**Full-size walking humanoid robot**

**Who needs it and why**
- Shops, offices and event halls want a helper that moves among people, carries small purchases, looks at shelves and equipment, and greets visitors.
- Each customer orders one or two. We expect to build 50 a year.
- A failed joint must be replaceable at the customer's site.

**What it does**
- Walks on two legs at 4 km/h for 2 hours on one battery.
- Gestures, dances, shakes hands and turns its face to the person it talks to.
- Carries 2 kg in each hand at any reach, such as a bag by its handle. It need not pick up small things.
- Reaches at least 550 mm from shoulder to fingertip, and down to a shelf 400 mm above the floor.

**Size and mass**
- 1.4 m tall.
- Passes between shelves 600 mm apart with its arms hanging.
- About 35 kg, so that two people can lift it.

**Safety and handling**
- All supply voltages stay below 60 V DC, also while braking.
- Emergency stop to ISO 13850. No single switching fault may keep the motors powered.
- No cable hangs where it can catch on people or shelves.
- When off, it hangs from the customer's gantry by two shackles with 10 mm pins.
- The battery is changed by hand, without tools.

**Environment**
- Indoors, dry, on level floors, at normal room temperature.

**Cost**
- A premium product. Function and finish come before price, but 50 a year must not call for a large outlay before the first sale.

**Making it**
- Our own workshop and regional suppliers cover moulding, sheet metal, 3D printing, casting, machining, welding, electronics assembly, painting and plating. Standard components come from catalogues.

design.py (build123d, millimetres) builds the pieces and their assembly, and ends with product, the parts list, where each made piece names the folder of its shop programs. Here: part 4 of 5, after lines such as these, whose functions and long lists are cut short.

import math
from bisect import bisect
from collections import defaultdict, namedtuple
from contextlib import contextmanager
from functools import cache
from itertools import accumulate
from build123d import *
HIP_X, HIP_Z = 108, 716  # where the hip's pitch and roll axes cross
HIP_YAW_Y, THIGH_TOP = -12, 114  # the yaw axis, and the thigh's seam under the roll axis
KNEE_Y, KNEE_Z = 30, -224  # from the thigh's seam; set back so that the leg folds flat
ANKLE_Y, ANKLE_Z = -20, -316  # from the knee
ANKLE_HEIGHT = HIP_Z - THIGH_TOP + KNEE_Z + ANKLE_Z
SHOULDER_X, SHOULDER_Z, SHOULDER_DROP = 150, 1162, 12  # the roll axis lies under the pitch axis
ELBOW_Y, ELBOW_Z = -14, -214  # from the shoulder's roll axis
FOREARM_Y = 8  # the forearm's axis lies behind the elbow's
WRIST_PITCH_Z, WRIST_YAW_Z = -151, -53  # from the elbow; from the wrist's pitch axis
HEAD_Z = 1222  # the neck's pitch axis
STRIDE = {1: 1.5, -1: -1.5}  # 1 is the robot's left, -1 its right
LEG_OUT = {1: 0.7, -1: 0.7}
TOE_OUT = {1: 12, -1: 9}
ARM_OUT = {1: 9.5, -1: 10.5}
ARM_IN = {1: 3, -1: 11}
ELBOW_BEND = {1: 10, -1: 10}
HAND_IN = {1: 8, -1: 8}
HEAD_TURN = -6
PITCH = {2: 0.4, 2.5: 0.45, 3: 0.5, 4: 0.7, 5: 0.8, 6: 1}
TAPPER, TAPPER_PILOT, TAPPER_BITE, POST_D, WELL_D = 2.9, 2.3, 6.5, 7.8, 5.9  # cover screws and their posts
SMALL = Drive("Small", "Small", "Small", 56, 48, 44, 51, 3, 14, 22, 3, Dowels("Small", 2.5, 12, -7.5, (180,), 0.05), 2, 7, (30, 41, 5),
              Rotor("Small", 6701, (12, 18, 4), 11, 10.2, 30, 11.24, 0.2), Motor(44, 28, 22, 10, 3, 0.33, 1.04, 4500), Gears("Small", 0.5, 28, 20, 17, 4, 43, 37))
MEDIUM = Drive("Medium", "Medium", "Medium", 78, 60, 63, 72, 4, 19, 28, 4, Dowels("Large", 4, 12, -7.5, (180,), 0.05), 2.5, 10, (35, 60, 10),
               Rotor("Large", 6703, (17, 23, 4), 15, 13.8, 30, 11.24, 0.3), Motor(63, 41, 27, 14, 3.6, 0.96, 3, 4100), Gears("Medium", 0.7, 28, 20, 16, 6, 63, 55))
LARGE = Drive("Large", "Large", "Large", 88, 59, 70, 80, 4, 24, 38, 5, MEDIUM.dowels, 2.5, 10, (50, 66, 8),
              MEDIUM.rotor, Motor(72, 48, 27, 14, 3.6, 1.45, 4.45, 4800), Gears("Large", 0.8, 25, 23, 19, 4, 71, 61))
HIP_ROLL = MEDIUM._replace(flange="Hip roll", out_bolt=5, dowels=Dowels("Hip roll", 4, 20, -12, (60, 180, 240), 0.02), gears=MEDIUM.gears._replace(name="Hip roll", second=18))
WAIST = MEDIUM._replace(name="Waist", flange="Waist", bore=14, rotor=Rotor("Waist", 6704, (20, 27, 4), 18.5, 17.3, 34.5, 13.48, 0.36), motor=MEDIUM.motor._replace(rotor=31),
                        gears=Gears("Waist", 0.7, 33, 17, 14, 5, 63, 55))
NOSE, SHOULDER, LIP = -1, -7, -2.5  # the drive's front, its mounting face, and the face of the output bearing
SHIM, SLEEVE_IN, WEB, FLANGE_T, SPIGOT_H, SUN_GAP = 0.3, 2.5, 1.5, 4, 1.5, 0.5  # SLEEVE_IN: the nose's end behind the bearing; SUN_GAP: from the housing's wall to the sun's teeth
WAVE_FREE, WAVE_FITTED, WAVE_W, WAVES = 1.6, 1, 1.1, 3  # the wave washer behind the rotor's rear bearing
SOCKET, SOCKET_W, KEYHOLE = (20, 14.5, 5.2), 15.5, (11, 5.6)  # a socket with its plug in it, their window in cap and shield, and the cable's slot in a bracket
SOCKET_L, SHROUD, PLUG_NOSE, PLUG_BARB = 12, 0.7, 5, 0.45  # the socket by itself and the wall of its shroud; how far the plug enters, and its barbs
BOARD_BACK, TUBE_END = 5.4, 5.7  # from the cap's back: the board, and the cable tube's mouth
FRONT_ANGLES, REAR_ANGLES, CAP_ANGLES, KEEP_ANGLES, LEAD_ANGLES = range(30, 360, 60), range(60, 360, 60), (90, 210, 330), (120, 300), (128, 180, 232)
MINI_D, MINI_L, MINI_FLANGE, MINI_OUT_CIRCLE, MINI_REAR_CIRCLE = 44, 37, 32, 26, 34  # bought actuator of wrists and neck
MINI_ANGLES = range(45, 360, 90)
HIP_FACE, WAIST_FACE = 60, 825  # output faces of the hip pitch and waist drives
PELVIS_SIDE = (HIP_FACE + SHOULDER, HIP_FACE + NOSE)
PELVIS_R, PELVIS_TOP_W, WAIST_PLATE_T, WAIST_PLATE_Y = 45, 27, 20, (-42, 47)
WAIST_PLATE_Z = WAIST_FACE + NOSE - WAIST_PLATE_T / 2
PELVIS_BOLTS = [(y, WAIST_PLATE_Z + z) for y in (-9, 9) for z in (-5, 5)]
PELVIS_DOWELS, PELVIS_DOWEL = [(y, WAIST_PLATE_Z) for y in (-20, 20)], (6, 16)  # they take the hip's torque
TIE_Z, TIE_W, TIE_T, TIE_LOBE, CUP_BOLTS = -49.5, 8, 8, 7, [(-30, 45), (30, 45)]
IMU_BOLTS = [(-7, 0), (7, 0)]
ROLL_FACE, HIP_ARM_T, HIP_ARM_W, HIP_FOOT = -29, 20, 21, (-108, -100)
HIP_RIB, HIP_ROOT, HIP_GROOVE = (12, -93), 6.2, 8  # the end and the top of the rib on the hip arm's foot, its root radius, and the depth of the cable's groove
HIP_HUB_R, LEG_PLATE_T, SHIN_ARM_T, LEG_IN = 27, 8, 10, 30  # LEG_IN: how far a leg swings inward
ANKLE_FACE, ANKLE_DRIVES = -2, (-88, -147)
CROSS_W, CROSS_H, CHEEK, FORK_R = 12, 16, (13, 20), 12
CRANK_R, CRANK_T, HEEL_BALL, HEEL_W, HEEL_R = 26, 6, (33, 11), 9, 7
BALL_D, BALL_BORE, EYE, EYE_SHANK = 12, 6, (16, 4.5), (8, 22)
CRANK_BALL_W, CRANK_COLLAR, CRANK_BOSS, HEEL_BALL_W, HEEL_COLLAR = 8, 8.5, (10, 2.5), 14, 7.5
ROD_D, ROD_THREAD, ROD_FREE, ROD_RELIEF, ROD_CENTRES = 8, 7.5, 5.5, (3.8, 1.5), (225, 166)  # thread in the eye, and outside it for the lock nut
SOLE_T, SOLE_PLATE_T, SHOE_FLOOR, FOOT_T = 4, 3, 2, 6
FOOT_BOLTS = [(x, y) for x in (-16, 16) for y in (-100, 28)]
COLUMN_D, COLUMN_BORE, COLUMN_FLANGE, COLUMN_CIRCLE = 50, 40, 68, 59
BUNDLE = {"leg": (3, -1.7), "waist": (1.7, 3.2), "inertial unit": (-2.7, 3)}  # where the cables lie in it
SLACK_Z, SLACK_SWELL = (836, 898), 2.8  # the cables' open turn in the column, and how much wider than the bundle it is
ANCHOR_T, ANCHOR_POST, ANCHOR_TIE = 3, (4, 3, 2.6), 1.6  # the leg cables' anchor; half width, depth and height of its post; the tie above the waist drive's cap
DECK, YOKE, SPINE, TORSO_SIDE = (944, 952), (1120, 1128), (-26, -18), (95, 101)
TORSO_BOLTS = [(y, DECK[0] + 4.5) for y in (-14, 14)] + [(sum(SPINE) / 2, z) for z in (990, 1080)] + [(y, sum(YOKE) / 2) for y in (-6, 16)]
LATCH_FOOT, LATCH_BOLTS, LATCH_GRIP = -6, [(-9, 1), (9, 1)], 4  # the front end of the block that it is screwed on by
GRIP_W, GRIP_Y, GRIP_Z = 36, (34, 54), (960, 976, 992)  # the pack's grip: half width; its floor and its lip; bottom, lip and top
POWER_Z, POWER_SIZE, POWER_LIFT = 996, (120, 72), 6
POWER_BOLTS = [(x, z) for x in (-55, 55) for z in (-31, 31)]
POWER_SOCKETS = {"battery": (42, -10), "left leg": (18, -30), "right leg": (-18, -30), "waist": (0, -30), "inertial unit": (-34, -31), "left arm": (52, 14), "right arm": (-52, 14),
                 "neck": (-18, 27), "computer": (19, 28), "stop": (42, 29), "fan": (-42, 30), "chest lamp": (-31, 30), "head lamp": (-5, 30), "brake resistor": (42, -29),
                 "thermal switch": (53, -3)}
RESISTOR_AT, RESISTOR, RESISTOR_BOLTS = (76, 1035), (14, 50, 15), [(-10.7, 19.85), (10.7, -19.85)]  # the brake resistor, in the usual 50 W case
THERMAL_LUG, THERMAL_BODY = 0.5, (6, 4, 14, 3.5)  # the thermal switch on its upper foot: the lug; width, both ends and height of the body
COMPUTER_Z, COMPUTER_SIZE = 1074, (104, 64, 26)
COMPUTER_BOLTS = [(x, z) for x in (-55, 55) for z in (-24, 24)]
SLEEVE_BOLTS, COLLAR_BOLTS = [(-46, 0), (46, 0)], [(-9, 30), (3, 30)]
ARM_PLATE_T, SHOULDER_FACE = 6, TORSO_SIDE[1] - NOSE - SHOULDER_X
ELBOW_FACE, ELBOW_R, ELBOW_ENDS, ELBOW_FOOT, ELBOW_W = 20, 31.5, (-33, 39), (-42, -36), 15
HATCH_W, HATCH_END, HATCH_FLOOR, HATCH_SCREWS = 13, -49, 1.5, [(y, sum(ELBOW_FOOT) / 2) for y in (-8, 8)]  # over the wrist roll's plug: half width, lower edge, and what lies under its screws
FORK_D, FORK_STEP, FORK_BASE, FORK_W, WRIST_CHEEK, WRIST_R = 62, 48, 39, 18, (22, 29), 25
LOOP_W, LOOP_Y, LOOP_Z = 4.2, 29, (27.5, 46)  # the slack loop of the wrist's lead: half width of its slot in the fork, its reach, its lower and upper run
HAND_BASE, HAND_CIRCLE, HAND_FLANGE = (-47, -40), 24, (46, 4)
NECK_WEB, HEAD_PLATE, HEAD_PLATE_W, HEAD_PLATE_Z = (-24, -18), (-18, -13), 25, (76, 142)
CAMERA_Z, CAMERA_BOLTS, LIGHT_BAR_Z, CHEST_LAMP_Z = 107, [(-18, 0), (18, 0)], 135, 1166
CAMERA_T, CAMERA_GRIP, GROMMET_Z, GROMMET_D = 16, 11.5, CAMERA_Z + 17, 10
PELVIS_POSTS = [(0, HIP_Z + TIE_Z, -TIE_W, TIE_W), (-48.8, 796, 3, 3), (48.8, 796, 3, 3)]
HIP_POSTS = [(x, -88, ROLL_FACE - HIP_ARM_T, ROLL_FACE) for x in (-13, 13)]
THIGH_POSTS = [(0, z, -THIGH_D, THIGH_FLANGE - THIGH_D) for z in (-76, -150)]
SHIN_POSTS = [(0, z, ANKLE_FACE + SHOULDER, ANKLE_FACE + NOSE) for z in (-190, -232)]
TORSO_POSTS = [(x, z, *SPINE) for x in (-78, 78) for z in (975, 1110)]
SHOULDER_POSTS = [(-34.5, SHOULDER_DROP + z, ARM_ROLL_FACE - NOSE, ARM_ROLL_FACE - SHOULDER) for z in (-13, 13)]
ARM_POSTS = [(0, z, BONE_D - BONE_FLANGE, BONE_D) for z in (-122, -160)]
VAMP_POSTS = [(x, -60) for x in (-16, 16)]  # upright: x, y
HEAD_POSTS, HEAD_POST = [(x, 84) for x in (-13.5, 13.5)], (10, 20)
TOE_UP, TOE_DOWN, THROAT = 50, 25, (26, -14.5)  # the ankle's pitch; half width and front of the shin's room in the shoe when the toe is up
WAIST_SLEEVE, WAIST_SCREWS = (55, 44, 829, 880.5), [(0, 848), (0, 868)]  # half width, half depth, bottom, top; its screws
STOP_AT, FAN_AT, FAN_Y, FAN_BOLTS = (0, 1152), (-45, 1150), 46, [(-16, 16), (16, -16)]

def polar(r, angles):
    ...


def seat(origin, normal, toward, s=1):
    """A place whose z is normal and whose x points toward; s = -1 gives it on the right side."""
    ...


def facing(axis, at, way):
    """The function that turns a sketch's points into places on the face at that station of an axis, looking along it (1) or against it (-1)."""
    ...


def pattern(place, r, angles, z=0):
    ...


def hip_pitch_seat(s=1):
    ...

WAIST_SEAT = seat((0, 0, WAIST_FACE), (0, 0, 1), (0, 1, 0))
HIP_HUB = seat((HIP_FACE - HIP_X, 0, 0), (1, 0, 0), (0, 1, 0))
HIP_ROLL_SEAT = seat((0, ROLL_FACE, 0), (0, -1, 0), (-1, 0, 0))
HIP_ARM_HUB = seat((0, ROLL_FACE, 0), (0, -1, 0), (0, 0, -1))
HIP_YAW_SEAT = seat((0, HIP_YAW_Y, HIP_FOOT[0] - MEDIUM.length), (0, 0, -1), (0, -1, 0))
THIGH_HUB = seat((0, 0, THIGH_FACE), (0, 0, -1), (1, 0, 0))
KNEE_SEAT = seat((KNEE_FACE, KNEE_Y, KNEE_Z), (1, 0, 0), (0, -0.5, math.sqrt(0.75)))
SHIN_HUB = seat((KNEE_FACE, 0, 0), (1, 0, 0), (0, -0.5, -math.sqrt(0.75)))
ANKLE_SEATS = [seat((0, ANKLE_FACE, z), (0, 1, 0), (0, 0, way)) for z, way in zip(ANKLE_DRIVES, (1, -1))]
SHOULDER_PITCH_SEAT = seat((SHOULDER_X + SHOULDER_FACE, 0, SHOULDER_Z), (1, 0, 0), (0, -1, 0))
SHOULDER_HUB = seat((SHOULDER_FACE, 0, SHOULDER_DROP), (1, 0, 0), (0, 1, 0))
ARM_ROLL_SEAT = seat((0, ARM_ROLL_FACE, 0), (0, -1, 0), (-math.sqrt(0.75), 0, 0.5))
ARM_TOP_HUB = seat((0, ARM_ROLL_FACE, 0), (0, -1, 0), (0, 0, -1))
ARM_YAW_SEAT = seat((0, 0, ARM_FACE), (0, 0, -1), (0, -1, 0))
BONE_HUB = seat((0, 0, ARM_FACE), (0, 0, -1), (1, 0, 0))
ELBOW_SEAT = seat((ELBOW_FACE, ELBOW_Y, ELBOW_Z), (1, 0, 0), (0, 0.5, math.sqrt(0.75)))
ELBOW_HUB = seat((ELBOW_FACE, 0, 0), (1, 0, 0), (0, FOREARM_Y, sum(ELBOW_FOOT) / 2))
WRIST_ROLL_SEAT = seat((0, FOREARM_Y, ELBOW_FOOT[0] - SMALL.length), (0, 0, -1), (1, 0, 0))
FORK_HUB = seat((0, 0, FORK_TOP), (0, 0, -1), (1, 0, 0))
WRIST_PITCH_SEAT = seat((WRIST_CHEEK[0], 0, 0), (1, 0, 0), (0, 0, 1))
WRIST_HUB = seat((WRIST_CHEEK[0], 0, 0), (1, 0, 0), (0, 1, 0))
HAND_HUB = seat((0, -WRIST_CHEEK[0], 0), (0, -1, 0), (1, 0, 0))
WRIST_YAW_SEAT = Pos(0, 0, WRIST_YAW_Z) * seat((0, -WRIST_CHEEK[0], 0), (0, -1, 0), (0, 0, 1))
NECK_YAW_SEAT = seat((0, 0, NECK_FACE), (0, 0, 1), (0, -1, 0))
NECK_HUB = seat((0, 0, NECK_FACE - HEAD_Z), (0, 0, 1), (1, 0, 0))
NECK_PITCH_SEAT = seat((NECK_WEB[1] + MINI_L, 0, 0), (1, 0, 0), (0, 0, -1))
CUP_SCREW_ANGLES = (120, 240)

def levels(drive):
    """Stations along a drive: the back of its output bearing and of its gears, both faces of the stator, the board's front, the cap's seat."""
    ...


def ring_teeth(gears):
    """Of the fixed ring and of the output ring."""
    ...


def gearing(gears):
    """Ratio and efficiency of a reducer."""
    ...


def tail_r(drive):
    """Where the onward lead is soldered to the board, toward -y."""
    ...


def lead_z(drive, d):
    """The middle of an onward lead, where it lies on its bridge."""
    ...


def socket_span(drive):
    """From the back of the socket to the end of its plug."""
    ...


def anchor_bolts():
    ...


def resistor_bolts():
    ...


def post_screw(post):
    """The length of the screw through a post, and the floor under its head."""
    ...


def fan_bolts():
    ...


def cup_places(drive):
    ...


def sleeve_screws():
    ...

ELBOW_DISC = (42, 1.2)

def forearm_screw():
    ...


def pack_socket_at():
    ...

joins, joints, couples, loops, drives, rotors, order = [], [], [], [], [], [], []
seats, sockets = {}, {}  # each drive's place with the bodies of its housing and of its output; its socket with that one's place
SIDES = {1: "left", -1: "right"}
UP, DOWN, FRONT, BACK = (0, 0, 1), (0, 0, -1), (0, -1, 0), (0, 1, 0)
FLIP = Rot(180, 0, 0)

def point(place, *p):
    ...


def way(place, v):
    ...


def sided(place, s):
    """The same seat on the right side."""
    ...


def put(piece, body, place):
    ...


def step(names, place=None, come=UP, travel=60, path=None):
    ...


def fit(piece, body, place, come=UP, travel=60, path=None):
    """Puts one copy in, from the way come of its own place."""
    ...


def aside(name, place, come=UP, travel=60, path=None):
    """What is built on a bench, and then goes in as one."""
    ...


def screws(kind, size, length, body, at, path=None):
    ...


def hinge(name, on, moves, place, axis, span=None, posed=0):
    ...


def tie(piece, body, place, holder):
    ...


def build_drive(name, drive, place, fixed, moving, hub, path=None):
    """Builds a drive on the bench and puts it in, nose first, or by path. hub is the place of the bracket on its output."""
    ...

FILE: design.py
def plug_in(name, under_bracket=False):
    """A drive's plug is laid into its cap's window and pushed home; under a bracket it goes straight in from outside."""
    socket, place = sockets[name]
    path = [(30, 0, 0)] if under_bracket else [(PLUG_NOSE + 0.5, 0, 0), (0, 0, 30)]
    joins.append([fit("Drive plug", seats[name][1], place, path=path), socket, "snap"])


def front_mounted(name, drive, place, fixed, moving, hub, path=None):
    rating = build_drive(name, drive, place, fixed, moving, hub, path)
    screws("Screw", drive.bolt, 4 * drive.bolt, fixed, pattern(place, drive.circle / 2, FRONT_ANGLES, NOSE - drive.bolt))
    return rating


def rear_mounted(name, drive, place, fixed, moving, hub):
    rating = build_drive(name, drive, place, fixed, moving, hub, [(0, 0, 30)])
    thick, length = (ARM_PLATE_T, 20) if drive is SMALL else (LEG_PLATE_T, 25)
    screws("Screw", drive.bolt, length, fixed, pattern(place * Pos(0, 0, -drive.length - thick) * FLIP, drive.circle / 2, REAR_ANGLES))
    return rating


def close_nose(drive, place, body):
    """A drive that is mounted by its cap has the six screws of its nose to itself."""
    screws("Screw", drive.bolt, 8 if drive is SMALL else 16, body, pattern(place, drive.circle / 2, FRONT_ANGLES, SHOULDER))


def bolt_on(drive, hub, body, grip):
    """The screws end 8 under the output's face in the small drive, and 11 or 12 in the others."""
    length = 2 * round((grip + (8 if drive is SMALL else 11.5)) / 2)
    screws("Screw", drive.out_bolt, length, body, pattern(hub, drive.out_circle / 2, FRONT_ANGLES, grip))


def axis(name, on, moves, place, direction, span, rating, posed=0, after=None):
    """after: the joints that take another limb out of the way first."""
    hinge(name, on, moves, place, direction, span, posed)
    joints[-1] |= {"after": after} if after else {}
    drives.append({"joint": name} | rating)


def mini(name, place, fixed, moving, hub, come=UP, travel=45):
    case, out = put("Mini actuator case", fixed, place), put("Mini actuator output", moving, hub)
    seats[name] = place, fixed, moving
    step([case, out], place, come, travel)
    return {"by": [case, out], "rated": 3.5, "peak": 9.7, "speed": 900, "brake": False}


def mini_rear_screws(place, body):
    screws("Screw", 3, 8, body, pattern(place * Pos(0, 0, -MINI_L - 3) * FLIP, MINI_REAR_CIRCLE / 2, MINI_ANGLES))


def mini_output_screws(hub, body, grip):
    screws("Screw", 3, 8 if grip < 4 else 10, body, pattern(hub, MINI_OUT_CIRCLE / 2, FRONT_ANGLES, grip))


def post_screws(frame, body, posts, s=1):
    for post in posts:
        length, floor = post_screw(post)
        screws("Cover screw", TAPPER, length, body, [frame * facing("Y", post[3] + floor, 1)([(s * post[0], post[1])])[0]])


def clamshell(front, back, body, frame, posts, s=1):
    fit(front, body, frame, FRONT, 130)
    fit(back, body, frame, BACK, 130)
    post_screws(frame, body, posts, s)


def bush(holder, body, place):
    """A bush, pressed from inside into the cheek whose inner face place lies on."""
    joins.append([fit("Bush", body, place, path=[(0, 0, -9), (0, 0, -1)]), holder, "press"])


def leg_frames(s):
    """The links of a leg in its stance, and the ankle's angles that keep the sole flat."""
    hip = Pos(s * HIP_X, 0, HIP_Z) * Rot(STRIDE[s], 0, 0)
    arm = hip * Rot(0, -s * LEG_OUT[s], 0)
    thigh = arm * Pos(0, HIP_YAW_Y, -THIGH_TOP) * Rot(0, 0, s * TOE_OUT[s])
    shin = thigh * Pos(0, KNEE_Y, KNEE_Z)
    x, y, z = way(shin.inverse(), UP)
    pitch, roll = math.degrees(math.atan2(-y, z)), math.degrees(math.asin(x))
    cross = shin * Pos(0, ANKLE_Y, ANKLE_Z) * Rot(pitch, 0, 0)
    return hip, arm, thigh, shin, cross, cross * Rot(0, roll, 0), pitch, roll


def arm_frames(s):
    shoulder = Pos(s * SHOULDER_X, 0, SHOULDER_Z - SHOULDER_DROP)
    top = shoulder * Rot(0, -s * ARM_OUT[s], 0)
    arm = top * Rot(0, 0, -s * ARM_IN[s])
    forearm = arm * Pos(0, ELBOW_Y, ELBOW_Z) * Rot(-ELBOW_BEND[s], 0, 0)
    wrist = forearm * Pos(0, FOREARM_Y, WRIST_PITCH_Z)
    return shoulder, top, arm, forearm, wrist, wrist * Pos(0, 0, WRIST_YAW_Z) * Rot(0, s * HAND_IN[s], 0)


STAND = Pos(0, 0, ANKLE_HEIGHT - min(leg_frames(s)[5].position.Z for s in SIDES))  # the stance lowers the body a little
GAZE = STAND * Rot(0, 0, HEAD_TURN)


def build_pelvis():
    ratings = {}
    fit("Waist plate", "pelvis", STAND)
    ratings["waist"] = front_mounted("waist", WAIST, STAND * WAIST_SEAT, "pelvis", "torso", STAND * Pos(0, 0, WAIST_FACE))
    fit("Waist liner", "torso", STAND * Pos(0, 0, WAIST_FACE), UP, 70)
    plug_in("waist")
    anchor = fit("Cable anchor", "pelvis", under := STAND * Pos(0, 0, WAIST_FACE - WAIST.length), DOWN, 20)
    screws("Button screw", WAIST.bolt, 16, "pelvis", [under * p for p in facing("Z", -ANCHOR_T, -1)(anchor_bolts())])
    tie("Anchor tie", "pelvis", under * Pos(0, 0, ANCHOR_TIE), anchor)
    unit = STAND * facing("Y", WAIST_PLATE_Y[1], 1)([(0, WAIST_PLATE_Z)])[0]
    fit("Inertial unit", "pelvis", unit)
    screws("Screw", 2, 6, "pelvis", [unit * Pos(x, y, 2) for x, y in IMU_BOLTS])
    for s, side in SIDES.items():
        frame = STAND * Pos(0, 0, HIP_Z) * Rot(0, 0, 90 - 90 * s)
        pins = [put("Pelvis dowel", "pelvis", STAND * p) for p in facing("X", s * (PELVIS_SIDE[1] - PELVIS_DOWEL[1]), s)(PELVIS_DOWELS)]
        step(pins, frame, (1, 0, 0), 20)
        joins.extend([pin, "Waist plate-1", "press"] for pin in pins)
        with aside(f"{side} pelvis side", frame, (1, 0, 0), 120):
            fit("Pelvis side", "pelvis", frame)
            ratings[s] = front_mounted(f"{side} hip pitch", LARGE, STAND * Pos(0, 0, HIP_Z) * hip_pitch_seat(s), "pelvis", f"{side} hip", STAND * leg_frames(s)[0] * sided(HIP_HUB, s))
            plug_in(f"{side} hip pitch")
        screws("Button screw", 5, 16, "pelvis", [STAND * p for p in facing("X", s * PELVIS_SIDE[1], s)(PELVIS_BOLTS)])
    fit("Pelvis tie", "pelvis", STAND * Pos(0, 0, HIP_Z + TIE_Z), DOWN)
    for s in SIDES:
        frame = STAND * Pos(0, 0, HIP_Z) * Rot(0, 0, 90 - 90 * s)
        screws("Screw", 4, 10, "pelvis", [frame * p for p in facing("X", PELVIS_SIDE[1] - 4, 1)([(0, TIE_Z)])])
        fit("Hip housing", "pelvis", frame, (1, 0, 0), 80)
        screws("Button screw", 3, 8, "pelvis", [frame * p for p in facing("X", PELVIS_SIDE[1] + 2.5, 1)(CUP_BOLTS)])
    return ratings


def crank_place(shin, foot, s, k):
    """The crank of the upper (0) or lower (1) ankle drive, turned so that its rod reaches the heel; then the places of both balls."""
    out = s * (1 - 2 * k)
    heel = foot * seat((HEEL_W + HEEL_BALL_W / 2, *HEEL_BALL), (1, 0, 0), (0, 1, 0), out)
    lo, hi = -1.2, 1.2
    for _ in range(40):
        a = (lo + hi) / 2
        crank = shin * seat((0, ANKLE_FACE, ANKLE_DRIVES[k]), BACK, (math.cos(a), 0, math.sin(a)), out)
        ball = crank * Pos(CRANK_R, 0, CRANK_T + CRANK_BOSS[1] + CRANK_BALL_W / 2)
        lo, hi = (lo, a) if (ball.position - heel.position).length > ROD_CENTRES[k] else (a, hi)
    return crank, ball, heel


def build_leg(s, pitch_rating):
    side, hand = SIDES[s], SIDES[s].capitalize()
    *frames, pitch, roll = leg_frames(s)
    hip, arm, thigh, shin, cross, foot = (STAND * f for f in frames)
    b_hip, b_arm, b_thigh, b_shin, b_cross, b_foot = (f"{side} {n}" for n in ("hip", "hip arm", "thigh", "shin", "ankle", "foot"))
    turned_hip = hip * Rot(0, 90 - 90 * s, 0)

    fit("Hip bracket", b_hip, turned_hip, (1, 0, 0), 30)
    bolt_on(LARGE, hip * sided(HIP_HUB, s), b_hip, 3)
    # Past 118 forward and 144 back the thigh meets the body, unless the leg is rolled out.
    axis(f"{side} hip pitch", "pelvis", b_hip, hip, (1, 0, 0), (-154, 154), pitch_rating, STRIDE[s])
    rating = front_mounted(f"{side} hip roll", HIP_ROLL, turned_hip * HIP_ROLL_SEAT, b_hip, b_arm, arm * HIP_ARM_HUB)
    axis(f"{side} hip roll", b_hip, b_arm, hip, (0, -s, 0), (-LEG_IN, 170), rating, LEG_OUT[s], {f"{side} shoulder pitch": -90, f"{side} hip pitch": -30})
    plug_in(f"{side} hip roll")
    fit("Hip cover", b_hip, turned_hip, BACK, 90)
    screws("Button screw", 4, 16, b_hip, [turned_hip * HIP_ROLL_SEAT * p for p in cup_places(MEDIUM)])

    with aside(f"{side} hip arm", arm, FRONT, 110):
        fit("Hip arm", b_arm, arm)
        rating = rear_mounted(f"{side} hip yaw", MEDIUM, arm * HIP_YAW_SEAT, b_arm, b_thigh, thigh * sided(THIGH_HUB, s))
        close_nose(MEDIUM, arm * HIP_YAW_SEAT, b_arm)
    bolt_on(HIP_ROLL, arm * HIP_ARM_HUB, b_arm, LEG_PLATE_T)
    plug_in(f"{side} hip yaw", under_bracket=True)
    axis(f"{side} hip yaw", b_arm, b_thigh, thigh, (0, 0, s), (-158, 158), rating, TOE_OUT[s])

    fit(f"{hand} thigh frame", b_thigh, thigh, DOWN, 30)
    for angles, out in (((30, 330), 40), ((90, 150, 210, 270), -40)):  # each from its side of the web
        screws("Screw", MEDIUM.out_bolt, 20, b_thigh, pattern(thigh * sided(THIGH_HUB, s), MEDIUM.out_circle / 2, angles, LEG_PLATE_T), [(0, 0, 22), (out, 0, 0)])
    knee, hub = thigh * sided(KNEE_SEAT, s), shin * sided(SHIN_HUB, s)
    rating = front_mounted(f"{side} knee", LARGE, knee, b_thigh, b_shin, hub)
    axis(f"{side} knee", b_thigh, b_shin, shin, (1, 0, 0), (-5, 160), rating)
    plug_in(f"{side} knee")
    fit("Knee disc", b_thigh, knee, DOWN, 60)
    screws("Button screw", 4, 16, b_thigh, [knee * p for p in cup_places(LARGE)])

    with aside(f"{side} lower leg", shin, (s, 0, 0), 120):
        frame = fit(f"{hand} shin frame", b_shin, shin)
        for x in (1, -1):
            bush(frame, b_shin, shin * Pos(0, ANKLE_Y, ANKLE_Z) * facing("X", x * CHEEK[0], x)([(0, 0)])[0])
        ratings = []
        for k, which in enumerate(("upper", "lower")):
            name, (crank, *_) = f"{side} {which} crank", crank_place(shin, foot, s, k)
            ratings.append(front_mounted(name, SMALL, shin * ANKLE_SEATS[k], b_shin, name, crank))
            fit("Ankle crank", name, crank, UP, 20)
            bolt_on(SMALL, crank, name, 3.5)
            hinge(name, b_shin, name, crank, UP)  # no range of its own: its rod lets it swing about 55 degrees each way
        with aside(f"{side} foot", cross, DOWN, 60):
            plate = fit("Foot plate", b_foot, foot)
            for y in (1, -1):
                bush(plate, b_foot, foot * facing("Y", y * CHEEK[0], y)([(0, 0)])[0])
            fit("Ankle cross", b_cross, cross, UP, 30)
            for y in (1, -1):
                fit("Ankle pin", b_cross, cross * facing("Y", y * CROSS_W, y)([(0, 0)])[0], UP, 30)
        for x in (1, -1):
            fit("Ankle pin", b_cross, cross * facing("X", x * CROSS_W, x)([(0, 0)])[0], UP, 30)
        for k, (which, rod) in enumerate((("upper", "Long rod"), ("lower", "Short rod"))):
            name, b_rod, (crank, ball, heel) = f"{side} {which} crank", f"{side} {which} rod", crank_place(shin, foot, s, k)
            along = (ball.position - heel.position).normalized()
            square = lambda at: (n := Vector(way(at, UP))) - along * n.dot(along)
            top, bottom = Location(Plane(ball.position, square(ball), along)), Location(Plane(heel.position, square(heel), -along))
            with aside(b_rod, shin, BACK, 60):
                fit(rod, b_rod, top)
                for end in (top, bottom):
                    fit("Lock nut", b_rod, end * Pos(0, 0, -EYE_SHANK[1] - 2.5), UP, 20)
                step([put("Crank rod end", b_rod, top), put("Crank ball", name, ball)], top, UP, 20)
                step([put("Heel rod end", b_rod, bottom), put("Heel ball", b_foot, heel)], bottom, UP, 20)
            screws("Button screw", 6, 16, name, [ball * Pos(0, 0, CRANK_BALL_W / 2)])
            joints.append({"name": b_rod, "type": "ball", "on": name, "moves": b_rod, "at": point(ball), "axis": way(top, UP)})
            loops.append({"between": [b_rod, b_foot], "at": point(heel), "axis": way(heel, UP), "type": "ball"})
        for piece, out in (("Heel pin", s), ("Lock nut", -s)):
            fit(piece, b_foot, foot * facing("X", out * (HEEL_W + HEEL_BALL_W), out)([HEEL_BALL])[0], UP, 60)
        fit("Shoe", b_foot, foot, DOWN, 80)
        tread = fit("Sole plate", b_foot, foot * Pos(0, 0, SOLE_T - ANKLE_HEIGHT), DOWN, 20)
        joins.append([fit("Sole", b_foot, foot * Pos(0, 0, -ANKLE_HEIGHT), DOWN, 20), tread, "glue"])
        screws("Button screw", 4, 10, b_foot, [foot * p for p in facing("Z", SOLE_T - ANKLE_HEIGHT, -1)(FOOT_BOLTS)])
        fit("Vamp", b_foot, foot, path=[(0, 0, 45), (0, -80, 0)])
        screws("Cover screw", TAPPER, 19, b_foot, [foot * p for p in facing("Z", SOLE_T - ANKLE_HEIGHT, -1)(VAMP_POSTS)])
    bolt_on(LARGE, hub, b_shin, 3)
    for which in ("upper", "lower"):
        plug_in(f"{side} {which} crank")
    fit("Knee lid", b_shin, hub, UP, 40)
    screws("Screw", 3, 10, b_shin, pattern(hub, HIP_HUB_R - 3.5, CUP_SCREW_ANGLES, SHIN_ARM_T + 5))
    # Both cranks share each ankle axis, in the ratio of the heel's lever to the crank. Each range holds by itself; full pitch and full roll don't go together.
    # Each axis names one of the two motors that drive it together
    for name, other, on, moves, place, direction, span, posed, lever, rating in (
            ("pitch", "roll", b_shin, b_cross, cross, (1, 0, 0), (-TOE_UP, TOE_DOWN), pitch, HEEL_BALL[0], ratings[0]),
            ("roll", "pitch", b_cross, b_foot, foot, (0, 1, 0), (-25, 25), roll, HEEL_W + HEEL_BALL_W / 2, ratings[1])):
        gain = lever / CRANK_R
        shared = {"rated": round(2 * gain * rating["rated"], 1), "peak": round(2 * gain * rating["peak"]), "speed": round(rating["speed"] / gain), "with": f"{side} ankle {other}"}
        axis(f"{side} ankle {name}", on, moves, place, direction, span, rating | shared, posed)

    clamshell(f"{hand} hip cap", f"{hand} hip back", b_arm, arm, HIP_POSTS)
    clamshell("Thigh front", "Thigh back", b_thigh, thigh, THIGH_POSTS)
    clamshell("Shin front", "Shin back", b_shin, shin, SHIN_POSTS)


def build_torso(waist_rating):
    ratings, front = {}, lambda y, points: [STAND * p for p in facing("Y", y, -1)(points)]
    fit("Waist column", "torso", STAND, UP, 30)
    bolt_on(WAIST, STAND * Pos(0, 0, WAIST_FACE), "torso", LEG_PLATE_T)
    axis("waist", "pelvis", "torso", STAND * WAIST_SEAT, UP, (-155, 155), waist_rating)
    clamshell("Pelvis shield", "Pelvis back", "pelvis", STAND, PELVIS_POSTS)
    for frame in (STAND, STAND * Rot(0, 0, 180)):
        fit("Waist sleeve", "torso", frame, FRONT, 70)
        screws("Screw", 3, 8, "torso", [frame * p for p in facing("Y", -COLUMN_D / 2 - 3, -1)(WAIST_SCREWS)])
    fit("Deck", "torso", STAND, UP, 30)
    screws("Screw", 4, 10, "torso", pattern(STAND * Pos(0, 0, DECK[1] - 5), COLUMN_CIRCLE / 2, MINI_ANGLES))
    for s, side in SIDES.items():
        with aside(f"{side} torso side", STAND, (s, 0, 0), 80):
            fit(f"{side.capitalize()} torso side", "torso", STAND)
            ratings[s] = front_mounted(f"{side} shoulder pitch", SMALL, STAND * sided(SHOULDER_PITCH_SEAT, s), "torso", f"{side} shoulder", STAND * arm_frames(s)[0] * sided(SHOULDER_HUB, s))
        screws("Screw", 4, 8, "torso", [STAND * p for p in facing("X", s * (TORSO_SIDE[1] - 4), s)(TORSO_BOLTS[:2])])
    fit("Spine", "torso", STAND, FRONT, 60)
    with aside("neck base", STAND, BACK, 90):
        fit("Yoke", "torso", STAND)
        ratings["neck"] = mini("neck yaw", STAND * NECK_YAW_SEAT, "torso", "neck", GAZE * Pos(0, 0, HEAD_Z) * NECK_HUB)
        mini_rear_screws(STAND * NECK_YAW_SEAT, "torso")
    for s in SIDES:
        screws("Screw", 4, 8, "torso", [STAND * p for p in facing("X", s * (TORSO_SIDE[1] - 4), s)(TORSO_BOLTS[2:])])
    bolts = [(x, z + POWER_Z) for x, z in POWER_BOLTS]
    step([put("Spacer", "torso", p) for p in front(SPINE[0], bolts)], STAND, FRONT, 20)
    with aside("power board", STAND, FRONT, 50):
        board = fit("Power board", "torso", front(SPINE[0] - POWER_LIFT, [(0, POWER_Z)])[0])
        joins.append([fit("Pack socket", "torso", STAND * facing("Y", SPINE[0] - POWER_LIFT, 1)([pack_socket_at()])[0], UP, 20), board, "solder"])
    screws("Screw", 3, 12, "torso", front(SPINE[0] - POWER_LIFT - 1.6, bolts))
    fit("Computer", "torso", front(SPINE[0], [(0, COMPUTER_Z)])[0], UP, 40)
    screws("Screw", 3, 8, "torso", front(SPINE[0] - 3, [(x, z + COMPUTER_Z) for x, z in COMPUTER_BOLTS]))
    fit("Brake resistor", "torso", front(SPINE[0], [RESISTOR_AT])[0], UP, 40)
    upper, lower = front(SPINE[0] - 2.5, resistor_bolts())
    fit("Thermal switch", "torso", upper, UP, 40)
    screws("Screw", 3, 8, "torso", [upper * Pos(0, 0, THERMAL_LUG), lower])
    joins.append([fit("Speaker", "torso", front(SPINE[0], [(0, YOKE[0])])[0], UP, 30), "Spine-1", "glue"])
    sleeve = fit("Neck sleeve", "torso", STAND, UP, 70)
    screws("Screw", 3, 8, "torso", [STAND * p for p in facing("Z", YOKE[1] + 3, 1)(SLEEVE_BOLTS)])
    joins.append([fit("Lamp", "torso", front(-33, [(0, CHEST_LAMP_Z)])[0] * Rot(0, 0, 90), UP, 20), sleeve, "glue"])
    return ratings


def build_head(yaw_rating):
    head = GAZE * Pos(0, 0, HEAD_Z)
    fit("Neck bracket", "neck", head, UP, 100)
    mini_output_screws(head * NECK_HUB, "neck", ARM_PLATE_T)
    axis("neck yaw", "torso", "neck", head, UP, (-60, 60), yaw_rating, HEAD_TURN)
    place = head * NECK_PITCH_SEAT
    rating = mini("neck pitch", place, "neck", "head", place)
    mini_rear_screws(place, "neck")
    axis("neck pitch", "neck", "head", head, (1, 0, 0), (-30, 30), rating)
    carrier = fit("Head carrier", "head", head, UP, 80)
    mini_output_screws(place, "head", 3)
    fit("Neck collar", "head", head, UP, 170)
    screws("Screw", 3, 8, "head", [head * p for p in facing("X", HEAD_PLATE_W + 3, 1)(COLLAR_BOLTS)])
    front, back = (lambda y, points, to=to: [head * p for p in facing("Y", y, to)(points)] for to in (-1, 1))
    fit("Grommet", "head", back(HEAD_PLATE[1], [(0, GROMMET_Z)])[0], UP, 15)
    fit("Camera", "head", front(HEAD_PLATE[0], [(0, CAMERA_Z)])[0], UP, 60)
    screws("Screw", 3, 16, "head", front(HEAD_PLATE[0] - CAMERA_GRIP, [(x, z + CAMERA_Z) for x, z in CAMERA_BOLTS]))
    joins.append([fit("Lamp", "head", front(HEAD_PLATE[0], [(0, LIGHT_BAR_Z)])[0], UP, 60), carrier, "glue"])
    with aside("helmet", GAZE, UP, 150):
        visor = fit("Visor", "head", GAZE)
        for piece, come in (("Light bar", FRONT), ("Camera hood", BACK), ("Head shell", BACK)):
            joins.append([fit(piece, "head", GAZE, come, 70), visor, "glue"])
    screws("Screw", 3, 8, "head", back(HEAD_PLATE[1] + 3, HEAD_POSTS), [(0, 0, 95)])

def build_arm(s, pitch_rating):
    side, hand = SIDES[s], SIDES[s].capitalize()
    shoulder, top, arm, forearm, wrist, palm = (STAND * f for f in arm_frames(s))
    b_shoulder, b_top, b_arm, b_forearm, b_fork, b_block, b_hand = (f"{side} {n}" for n in ("shoulder", "arm top", "upper arm", "forearm", "wrist fork", "wrist block", "hand"))

    plug_in(f"{side} shoulder pitch")
    fit(f"{hand} shoulder bracket", b_shoulder, shoulder, (s, 0, 0), 30)
    bolt_on(SMALL, shoulder * sided(SHOULDER_HUB, s), b_shoulder, ARM_PLATE_T)
    axis(f"{side} shoulder pitch", "torso", b_shoulder, shoulder * Pos(0, 0, SHOULDER_DROP), (1, 0, 0), (-170, 150), pitch_rating)
    rating = front_mounted(f"{side} shoulder roll", SMALL, shoulder * sided(ARM_ROLL_SEAT, s), b_shoulder, b_top, top * ARM_TOP_HUB)
    axis(f"{side} shoulder roll", b_shoulder, b_top, shoulder, (0, -s, 0), (-10, 130), rating, ARM_OUT[s])
    plug_in(f"{side} shoulder roll")

    with aside(f"{side} arm", top, FRONT, 130):
        fit("Shoulder arm", b_top, top)
        rating = rear_mounted(f"{side} shoulder yaw", SMALL, top * ARM_YAW_SEAT, b_top, b_arm, arm * sided(BONE_HUB, s))
        axis(f"{side} shoulder yaw", b_top, b_arm, arm, (0, 0, -s), (-150, 150), rating, ARM_IN[s])
        close_nose(SMALL, top * ARM_YAW_SEAT, b_top)

        fit(f"{hand} arm bone", b_arm, arm, DOWN, 30)
        bolt_on(SMALL, arm * sided(BONE_HUB, s), b_arm, ARM_PLATE_T)
        elbow, hub = arm * sided(ELBOW_SEAT, s), forearm * sided(ELBOW_HUB, s)
        rating = front_mounted(f"{side} elbow", SMALL, elbow, b_arm, b_forearm, hub)
        axis(f"{side} elbow", b_arm, b_forearm, forearm, (-1, 0, 0), (0, 130), rating, ELBOW_BEND[s])
        plug_in(f"{side} elbow")
        fit("Elbow drum", b_arm, elbow, DOWN, 52)
        screws("Button screw", 3, 16, b_arm, [elbow * p for p in cup_places(SMALL)])

        with aside(f"{side} forearm", forearm, (s, 0, 0), 90):
            fit(f"{hand} elbow bracket", b_forearm, forearm)
            rating = rear_mounted(f"{side} wrist roll", SMALL, forearm * sided(WRIST_ROLL_SEAT, s), b_forearm, b_fork, wrist * FORK_HUB)
            axis(f"{side} wrist roll", b_forearm, b_fork, wrist, (0, 0, s), (-110, 110), rating)
            sleeve = forearm * Pos(0, FOREARM_Y, 0)
            fit(f"{hand} forearm sleeve", b_forearm, sleeve, DOWN, 80)
            screws("Button screw", 3, 6, b_forearm, [sleeve * forearm_screw()])
            close_nose(SMALL, forearm * sided(WRIST_ROLL_SEAT, s), b_forearm)
            fork = fit("Wrist fork", b_fork, wrist, DOWN, 30)
            bolt_on(SMALL, wrist * FORK_HUB, b_fork, ARM_PLATE_T)
            bush(fork, b_fork, wrist * facing("X", -WRIST_CHEEK[0], -1)([(0, 0)])[0])
            with aside(f"{side} wrist", wrist, DOWN, 70):
                fit("Wrist block", b_block, wrist)
                pitch, yaw = wrist * WRIST_PITCH_SEAT, wrist * WRIST_YAW_SEAT
                axis(f"{side} wrist pitch", b_fork, b_block, wrist, (1, 0, 0), (-92.5, 92.5), mini(f"{side} wrist pitch", pitch, b_block, b_fork, wrist * WRIST_HUB))
                mini_rear_screws(pitch, b_block)
                axis(f"{side} wrist yaw", b_block, b_hand, palm, (0, s, 0), (-92.5, 92.5), mini(f"{side} wrist yaw", yaw, b_block, b_hand, palm * HAND_HUB), HAND_IN[s],
                     {f"{side} shoulder roll": 30})
                mini_rear_screws(yaw, b_block)
            mini_output_screws(wrist * WRIST_HUB, b_fork, 3)
            fit("Wrist pin", b_block, wrist * facing("X", -WRIST_CHEEK[0] - NOSE, -1)([(0, 0)])[0], UP, 30)
            with aside(f"{side} hand", palm, DOWN, 70):
                grip = fit(f"{hand} hand", b_hand, palm)
                inserts = [put("Insert M3", b_hand, p) for p in pattern(palm, HAND_CIRCLE / 2, MINI_ANGLES, HAND_BASE[0])]
                step(inserts, palm, UP, 15)
                joins.extend([insert, grip, "press"] for insert in inserts)
                fork = fit("Hand fork", b_hand, palm, UP, 20)
                screws("Screw", 3, 12, b_hand, pattern(palm, HAND_CIRCLE / 2, MINI_ANGLES, HAND_BASE[1]))
                bush(fork, b_hand, palm * facing("Y", WRIST_CHEEK[0], 1)([(0, 0)])[0])
            mini_output_screws(palm * HAND_HUB, b_hand, 3)
            fit("Wrist pin", b_block, wrist * facing("Y", WRIST_CHEEK[0] + NOSE, 1)([(0, WRIST_YAW_Z)])[0], UP, 30)
        bolt_on(SMALL, hub, b_forearm, ARM_PLATE_T)
        plug_in(f"{side} wrist roll", under_bracket=True)
        fit("Plug hatch", b_forearm, hatch := sleeve * Rot(0, 0, 90 - 90 * s), (1, 0, 0), 30)
        screws("Button screw", 3, 6, b_forearm, [hatch * p for p in facing("X", ELBOW_FACE + ARM_PLATE_T + HATCH_FLOOR, 1)(HATCH_SCREWS)])
        cover = fit("Elbow lid", b_forearm, hub, UP, 30)
        screws("Screw", 3, 8, b_forearm, pattern(hub, 17.5, CUP_SCREW_ANGLES, ARM_PLATE_T + 3.2))
        joins.append([fit("Elbow disc", b_forearm, hub * Pos(0, 0, ELBOW_ENDS[1] - ELBOW_FACE - ELBOW_DISC[1]), UP, 10), cover, "glue"])
        clamshell(f"{hand} arm front", f"{hand} arm back", b_arm, arm, ARM_POSTS, s)
    bolt_on(SMALL, top * ARM_TOP_HUB, b_top, ARM_PLATE_T)
    plug_in(f"{side} shoulder yaw", under_bracket=True)
    for piece, turn in (("Arm sleeve", 90 - 90 * s), ("Arm sleeve mate", 90 + 90 * s)):
        fit(piece, b_top, top * Rot(0, 0, turn), FRONT, 70)
        for place in sleeve_screws():
            screws("Button screw", 3, 6, b_top, [top * Rot(0, 0, turn) * place], [(0, 0, 12), (-70, 0, 0)])
    clamshell(f"{hand} shoulder front", f"{hand} shoulder back", b_shoulder, shoulder, SHOULDER_POSTS, s)
    return {"on": grip, "at": point(palm, 0, 0, -110), "payload_kg": 2}


def close_torso():
    with aside("chest", STAND, FRONT, 120):
        chest = fit("Chest shell", "torso", STAND)
        for piece, come in (("Side band", BACK), ("Chest strip", FRONT), ("Chest grille", FRONT)):
            joins.append([fit(piece, "torso", STAND, come, 90), chest, "glue"])
    with aside("back", STAND, BACK, 120):
        fit("Back cover", "torso", STAND)
        fan = STAND * facing("Y", FAN_Y, -1)([FAN_AT])[0]
        fit("Fan", "torso", fan, UP, 60)
        screws("Cover screw", TAPPER, 16, "torso", [STAND * p for p in facing("Y", FAN_Y - 10, -1)(fan_bolts())])
        fit("Stop button", "torso", STAND * facing("Y", 62, 1)([STOP_AT])[0], UP, 40)
        fit("Button nut", "torso", STAND * facing("Y", 58, -1)([STOP_AT])[0], UP, 40)
    post_screws(STAND, "torso", TORSO_POSTS)
    with aside("battery", STAND, BACK, 110):
        pack = fit("Battery", "torso", STAND)
        latch = fit("Battery latch", "torso", STAND, DOWN, 30)
        screws("Screw", 3, 10, "torso", [STAND * p for p in facing("Z", GRIP_Z[0] - LATCH_GRIP, -1)(LATCH_BOLTS)])
        joins.append([fit("Battery door", "torso", STAND, BACK, 30), pack, "glue"])
    joins.append([latch, "Deck-1", "snap"])


def build():
    """The whole robot, from the pelvis outward. Gives the tool points of its hands."""
    pelvis = build_pelvis()
    for s in SIDES:
        build_leg(s, pelvis[s])
    torso = build_torso(pelvis["waist"])
    build_head(torso["neck"])
    hands = [build_arm(s, torso[s]) for s in SIDES]
    close_torso()
    for name, drive, place, fixed, pinion, planets in rotors:
        along = next(j["axis"] for j in joints if j["name"] == name)
        joints.append({"name": f"{name} rotor", "type": "hinge", "on": fixed, "moves": f"{name} rotor", "at": point(place, 0, 0, levels(drive)[2]), "axis": along})
        couples.append({"follows": f"{name} rotor", "drive": name, "ratio": gearing(drive.gears)[0], "between": [pinion, planets], "unit": True})
    return hands


# ---- Cables. A route is a list of corners (body, point); each is rounded to a little over three diameters.
LEG_CABLE, WAIST_CABLE, ARM_CABLE, THIN_CABLE, SENSOR_CABLE, LEAD_WIRE, BRAKE_WIRE = 4.5, 4, 3.5, 3, 2.2, 1.1, 1.9
ONWARD = (dict.fromkeys(("hip pitch", "hip roll", "hip yaw", "knee", "upper crank"), LEG_CABLE) | dict.fromkeys(("shoulder pitch", "shoulder roll", "shoulder yaw", "elbow"), ARM_CABLE)
          | {"wrist roll": THIN_CABLE})  # the drives that have an onward lead
PLUG_Y = SPINE[0] - POWER_LIFT - 12


def bend(d):
    return 3 * d + 0.2


def on(body, place, *points, s=1):
    return [(body, (place * Pos(s * x, y, z)).position) for x, y, z in points]


def cable(d, route, finish="black rubber"):
    ways = [(b - a).normalized() for (_, a), (_, b) in zip(route, route[1:])]
    through = [(*route[0], ways[0])]
    for (body, at), before, after in zip(route[1:], ways, ways[1:]):
        lead = bend(d) * math.tan(math.radians(before.get_angle(after)) / 2)
        through += [(body, at - before * lead, before), (body, at + after * lead, after)] if lead > 0.5 else [(body, at, after)]
    through.append((*route[-1], ways[-1]))
    return {"d": d, "finish": finish, "through": [[body, [round(v, 2) for v in at], [round(v, 4) for v in along]] for body, at, along in through]}


def pair(route):
    """A red and a black lead side by side."""
    ways = [(b - a).normalized() for (_, a), (_, b) in zip(route, route[1:])]
    across = lambda v: min(v.cross(w).length for w in ways)
    side = max((Vector(2, j, k).normalized() for j in range(-3, 4) for k in range(-3, 4)), key=across)
    return [cable(LEAD_WIRE, [(body, at + side * (k * LEAD_WIRE / 2 / across(side))) for body, at in route], finish) for k, finish in ((1, "red rubber"), (-1, "black rubber"))]


def into(name, drive, r, rise):
    """Along a drive's outside, r from its axis, and round into its plug from rise nearer the output."""
    place, fixed, _ = seats[name]
    z = BOARD_BACK - SOCKET[2] / 2 - drive.length
    return on(fixed, place, (r, 0, z + rise), (socket_span(drive)[1] - 0.5, 0, z))


def through_bore(name, drive, d):
    """A drive's onward lead, from its board, through its tie and into its cable tube, which it twists in."""
    place, fixed, _ = seats[name]
    play, z = (drive.bore - d) / 2 - 0.1, lead_z(drive, d)
    return on(fixed, place, (0, -tail_r(drive), z), (0, play, z), (0, play, z + 18))


def out_of_bore(body, hub, drive, d, height, run):
    """Out of the tube and round into the slot of the bracket on a drive's output."""
    play = (drive.bore - d) / 2 - 0.1
    return on(body, hub, (-play, 0, -14), (-play, 0, height), (run, 0, height))


def plug(name, y):
    """Out of a socket of the power board, forward to y."""
    x, z = POWER_SOCKETS[name]
    return on("torso", STAND, (x, PLUG_Y, POWER_Z + z), (x, y, POWER_Z + z))


def down_the_waist(x, y, top):
    """Down the column in one open turn, which winds up and unwinds as the waist turns, and through the liner at x, y."""
    (low, high), turn = SLACK_Z, []
    for t in (k / 10 for k in range(10, -1, -1)):
        at = Vector(x, y).rotate(Axis.Z, 360 * t) * (1 + (SLACK_SWELL - 1) * math.sin(math.pi * t) ** 2)
        turn.append((at.X, at.Y, low + t * (high - low)))
    return on("torso", STAND, (x, y, top), *turn, (x, y, WAIST_FACE)) + on("pelvis", STAND, (x, y, 776))


def leg_cables(s):
    side, d = SIDES[s], LEG_CABLE
    hip, arm, thigh, shin = (STAND * f for f in leg_frames(s)[:4])
    b_hip, b_arm, b_thigh, b_shin = (f"{side} {n}" for n in ("hip", "hip arm", "thigh", "shin"))
    knee, cap, (upper, lower), plug_r = seats[f"{side} knee"][0], ANKLE_FACE - SMALL.length, ANKLE_DRIVES, socket_span(SMALL)[1] - 3
    groove, (x, y), tied = HIP_ARM_T - HIP_GROOVE + d / 2 + 0.25, BUNDLE["leg"], ANKLE_FACE + lead_z(SMALL, d)
    return [cable(d, route) for route in (
        plug(f"{side} leg", -62) + on("torso", STAND, (x, -54, 920), s=s) + down_the_waist(s * x, y, 913) + on("pelvis", STAND, (x, y, 763), (3.6, 0, HIP_Z + socket_span(LARGE)[1]), s=s),
        through_bore(f"{side} hip pitch", LARGE, d) + out_of_bore(b_hip, hip * sided(HIP_HUB, s), LARGE, d, 5.3, 0)[:2] + into(f"{side} hip roll", MEDIUM, 42.7, 3.5),
        through_bore(f"{side} hip roll", MEDIUM, d) + out_of_bore(b_arm, arm * HIP_ARM_HUB, MEDIUM, d, groove, 50) + on(b_arm, arm, (0, ROLL_FACE - groove, HIP_FOOT[0] - 1)),
        through_bore(f"{side} hip yaw", MEDIUM, d) + on(b_thigh, thigh, (1, 0, -44), (-1, 0, -62), (-13, 0, -86), (-13, 0, -150), s=s) + on(b_thigh, knee, (47.6, 0, -24)) + into(f"{side} knee", LARGE, 47.6, 3.5),
        through_bore(f"{side} knee", LARGE, d) + out_of_bore(b_shin, shin * sided(SHIN_HUB, s), LARGE, d, 5.3, 18) + on(b_shin, shin * sided(SHIN_HUB, s), (30, 0, 14), (50, 0, 15.2))
        + on(b_shin, shin, (17, cap - 1, -44), (0, cap + 2.6, upper + plug_r + 5), s=s),
        on(b_shin, shin, (-tail_r(SMALL), tied, upper), (5, tied, upper), (5, cap - 5, upper - 19), (0, cap - 6, lower - 16), (0, cap - 0.3, lower - plug_r)))]


def arm_cables(s):
    side, d = SIDES[s], ARM_CABLE
    shoulder, top, arm, forearm, wrist, _ = (STAND * f for f in arm_frames(s))
    b_shoulder, b_top, b_arm, b_forearm, b_fork, b_block = (f"{side} {n}" for n in ("shoulder", "arm top", "upper arm", "forearm", "wrist fork", "wrist block"))
    x = SHOULDER_X + SHOULDER_FACE - SMALL.length + BOARD_BACK - SOCKET[2] / 2
    return [cable(d, route) for route in (
        plug(f"{side} arm", -57) + on("torso", STAND, (x + 3.5, -57, 1040), (x + 3.5, -55, 1110), (x, -44, SHOULDER_Z), (x, -socket_span(SMALL)[1], SHOULDER_Z), s=s),
        through_bore(f"{side} shoulder pitch", SMALL, d) + out_of_bore(b_shoulder, shoulder * sided(SHOULDER_HUB, s), SMALL, d, 10.2, 0)[:2] + into(f"{side} shoulder roll", SMALL, 33, 7),
        through_bore(f"{side} shoulder roll", SMALL, d) + out_of_bore(b_top, top * ARM_TOP_HUB, SMALL, d, 4.8, 36) + on(b_top, top, (0, -24.6, -47)),
        through_bore(f"{side} shoulder yaw", SMALL, d) + on(b_arm, arm, (1, 0, -84), (-1, 0, -99), (-7, 0, -116), (-6.5, 0, -140), (-6.5, 0, -165), s=s) + on(b_arm, seats[f"{side} elbow"][0], (32.5, 0, -18.5))
        + into(f"{side} elbow", SMALL, 32.5, 4.5),
        through_bore(f"{side} elbow", SMALL, d) + out_of_bore(b_forearm, forearm * sided(ELBOW_HUB, s), SMALL, d, 4.8, 34) + on(b_forearm, forearm, (23.8, FOREARM_Y + 1, -44), s=s))
    ] + [cable(THIN_CABLE, route) for route in (
        through_bore(f"{side} wrist roll", SMALL, THIN_CABLE) + on(b_fork, wrist, (0, 0, 70), (0, 0, LOOP_Z[1]), (0, LOOP_Y, LOOP_Z[1]), (0, LOOP_Y, LOOP_Z[0]))
        + on(b_block, wrist, (0, 0, LOOP_Z[0]), (0, 0, 17)),
        on(b_block, wrist, (-6, 0, 17), (-6, 0, LOOP_Z[0]), (-6, 24, LOOP_Z[0]), (-6, 24, -26), (-3, 10, -26), (-2, 3, -34)))]


def neck_route(x):
    """Into the neck's sleeve, up beside its drives, and through the head's carrier."""
    return (on("torso", STAND, (x, -44, 1138), (x, -23.5, 1138), (x, -23.5, 1165)) + on("neck", GAZE, (x, -23.5, 1179), (x, 23, 1195), (x, 26.5, 1230))
            + on("head", GAZE, (x / 3, 22, 1300), (x / 6, 4, HEAD_Z + GROMMET_Z), (x / 6, -24, HEAD_Z + GROMMET_Z)))


def harness():
    torso, pelvis = (lambda *points, body=body: on(body, STAND, *points) for body in ("torso", "pelvis"))
    cap, plug_r, unit = WAIST_FACE - WAIST.length, socket_span(WAIST)[1], WAIST_PLATE_Y[1] + 3
    waist = cable(WAIST_CABLE, plug("waist", -64) + torso((0, -58, 930)) + down_the_waist(*BUNDLE["waist"], 918)
                  + pelvis((*BUNDLE["waist"], cap - 4.2), (0, plug_r - 9, cap - 4.2), (0, plug_r - 2, cap + 0.5)))
    thin = [cable(THIN_CABLE, route) for route in (
        plug("stop", -55) + torso((42, -55, 1135), (41, -36, 1176), (36, 35, 1176), (16, 35, STOP_AT[1] + 2), (1, 40, STOP_AT[1])),
        plug("computer", -62) + torso((19, -62, 1050), (19, SPINE[0] - COMPUTER_SIZE[2], 1050)),
        plug("neck", -57) + torso((-2.5, -57, 1138), (-2.5, -17, 1138)),
        torso((2.5, -17, 1142), (2.5, -26.5, 1142), (2.5, -26.5, 1172)) + on("neck", GAZE, (-3, 0, 1186), (-3, 0, HEAD_Z - 17)),
        torso((44, -38, COMPUTER_Z + COMPUTER_SIZE[1] / 2), (44, -44, 1138)) + neck_route(9) + on("head", GAZE, (1.5, -30, HEAD_Z + CAMERA_Z + 10)))]
    sensor = cable(SENSOR_CABLE, plug("inertial unit", -52) + torso((-4.6, -52, 928)) + down_the_waist(*BUNDLE["inertial unit"], 919)
                   + pelvis((*BUNDLE["inertial unit"], cap - 2.6), (-4.5, 14, cap - 2.6), (-4.5, unit, cap - 2.6), (-2, unit, WAIST_PLATE_Z - 5.5)))
    (x, z), y = POWER_SOCKETS["brake resistor"], SPINE[0] - RESISTOR[2] / 2
    brake = [cable(BRAKE_WIRE, torso((x + dx, PLUG_Y, POWER_Z + z), (x + dx, -54, POWER_Z + z), (RESISTOR_AT[0] - 6 + dx, -52, 995), *way_up, (RESISTOR_AT[0], y - 1, RESISTOR_AT[1] + end * (RESISTOR[1] / 2 + 8))), finish)
             for dx, end, way_up, finish in ((2.5, -1, [], "red rubber"), (-2.5, 1, [(RESISTOR_AT[0] - 4, -47, 1066)], "black rubber"))]
    switch_x, switch_z = resistor_bolts()[0]
    leads = [lead for route in (
        plug("thermal switch", -49) + torso((63, -49, 1003), (switch_x, SPINE[0] - 5, switch_z - THERMAL_BODY[2])),
        plug("fan", -55) + torso((-42, -55, 1135), (-42, -40, 1180), (-42, FAN_Y - 5, 1180), (-42, FAN_Y - 5, FAN_AT[1] + 20)),
        plug("chest lamp", -55) + torso((-31, -55, 1110), (-8, -54, 1140), (0, -34.5, CHEST_LAMP_Z - 20)),
        plug("head lamp", -61) + torso((-38, -61, 1128)) + neck_route(-9) + on("head", GAZE, (-4, -26, HEAD_Z + LIGHT_BAR_Z - 2), (-4, HEAD_PLATE[0] - 1.2, HEAD_Z + LIGHT_BAR_Z)),
        torso((-35, -35, YOKE[0]), (-44, -35, YOKE[0]), (-44, -35, COMPUTER_Z + COMPUTER_SIZE[1] / 2))) for lead in pair(route)]
    return thin + [waist, sensor] + brake + leads + [c for s in SIDES for c in leg_cables(s) + arm_cables(s)]


# ---- The list of pieces
GREY, DARK, BLACK = "#9b9ea4 paint", "#1d2027 paint", "#101012 paint"
ALLOY, STEEL, NYLON = "aluminium 7075-T6", "alloy steel 42CrMo4", "PA12"


def made(material, finish, *names):
    return {n: {"folder": n.lower().replace(" ", "_"), "material": material, "finish": finish} for n in names}


def handed(*names):
    return [f"{side} {n}" for n in names for side in ("Left", "Right")]


def bought(what, finish, material, grams, threads=None):
    return {"bought": what, "finish": finish, "material": material, "grams": grams} | ({"threads": threads} if threads else {})


def thread(m, start, end, male=False, pitch=None):
    return {"male": male, "d": m, "pitch": pitch or PITCH[m], "from": list(start), "to": list(end)}


def reducer_pieces(drive, grams):
    """grams: fixed ring, output ring, planets with their cage, and sun. A gear maker cuts the set to these teeth."""
    gears, top, under = drive.gears, -FLANGE_T - 0.2, levels(drive)[0] - WEB
    name = "Wolfrom planetary reducer set {}:1, case-hardened, module {}, sun {}, {} planets {}/{}, rings {}/{}".format(
        gearing(gears)[0], gears.module, gears.sun, gears.planets, gears.first, gears.second, *ring_teeth(gears))
    threads = [thread(m, (x, y, top), (x, y, under)) for m, angles in ((drive.out_bolt, FRONT_ANGLES), (drive.cap_bolt, KEEP_ANGLES)) for x, y in polar(drive.out_circle / 2, angles)]
    return {f"{gears.name} {part}": bought(name, "steel", "steel", g, threads if part == "output gear" else None) for part, g in zip(("ring gear", "output gear", "carrier", "sun"), grams)}


def frame_pieces(drive, bearing, grams):
    """What all drives of one frame share; grams: the output bearing."""
    frame, roller = drive.frame, "crossed roller bearing {} {} x {} x {}".format(bearing, *drive.roller)
    return (made(ALLOY, "black anodised aluminium", f"{frame} nose", f"{frame} cap") | made("silicone", "grey rubber", f"{frame} heat pad")
            | {f"{frame} roller outer ring": bought(roller, "steel", "steel", 0.55 * grams), f"{frame} roller inner ring": bought(roller, "steel", "steel", 0.45 * grams),
               f"{frame} shim": bought(f"shim ring {drive.gears.sleeve} x {drive.roller[1]}, in steps of 0.02", "steel", "steel", 0.6 if drive is SMALL else 1.1)})


def drive_pieces(drive, grams):
    """grams: stator and magnet ring."""
    size, motor = drive.name, "frameless motor {0.d} x {0.stack}, bore {0.rotor}, with thermistor, 48 V, {0.rated} N m rated, {0.peak} N m peak".format(drive.motor)
    return (made(ALLOY, "black anodised aluminium", f"{size} housing") | made(ALLOY, "aluminium", f"{size} output flange", f"{size} shield", f"{size} cable tube")
            | made(STEEL, "blackened steel", f"{size} rotor shaft") | made("FR4", "green", f"{size} driver board")
            | {f"{size} stator": bought(motor, "copper", "steel", grams[0]), f"{size} magnet ring": bought(motor, "steel", "steel", grams[1])})


def rotor_pieces(drive, grams, preload):
    """grams: a ball bearing; preload: the wave washer's, in N."""
    rotor, kit = drive.rotor, drive.rotor.name
    ball = "shielded ball bearing {}ZZ C3 {} x {} x {}".format(rotor.bearing, *rotor.ball)
    washer = f"wave washer for a bearing seat of {rotor.ball[1]}, {WAVE_FREE} high, {preload} N at {WAVE_FITTED}"
    return {f"{kit} ball outer ring": bought(ball, "steel", "steel", 0.6 * grams), f"{kit} ball inner ring": bought(ball, "steel", "steel", 0.4 * grams),
            f"{kit} wave washer": bought(washer, "steel", "spring steel", 0.1 if drive is SMALL else 0.2) | {"flexible": True},
            f"{kit} rotor encoder ring": bought(f"axial nonius encoder disc {rotor.disc}, 32 and 31 pole pairs, bore {rotor.tip}", "dark grey plastic", "ferrite", 4),
            f"{kit} output encoder ring": bought(f"two-pole encoder ring {drive.bore + 4} x {drive.bore + 2}, bonded NdFeB", "dark grey plastic", "ferrite", 0.4)}
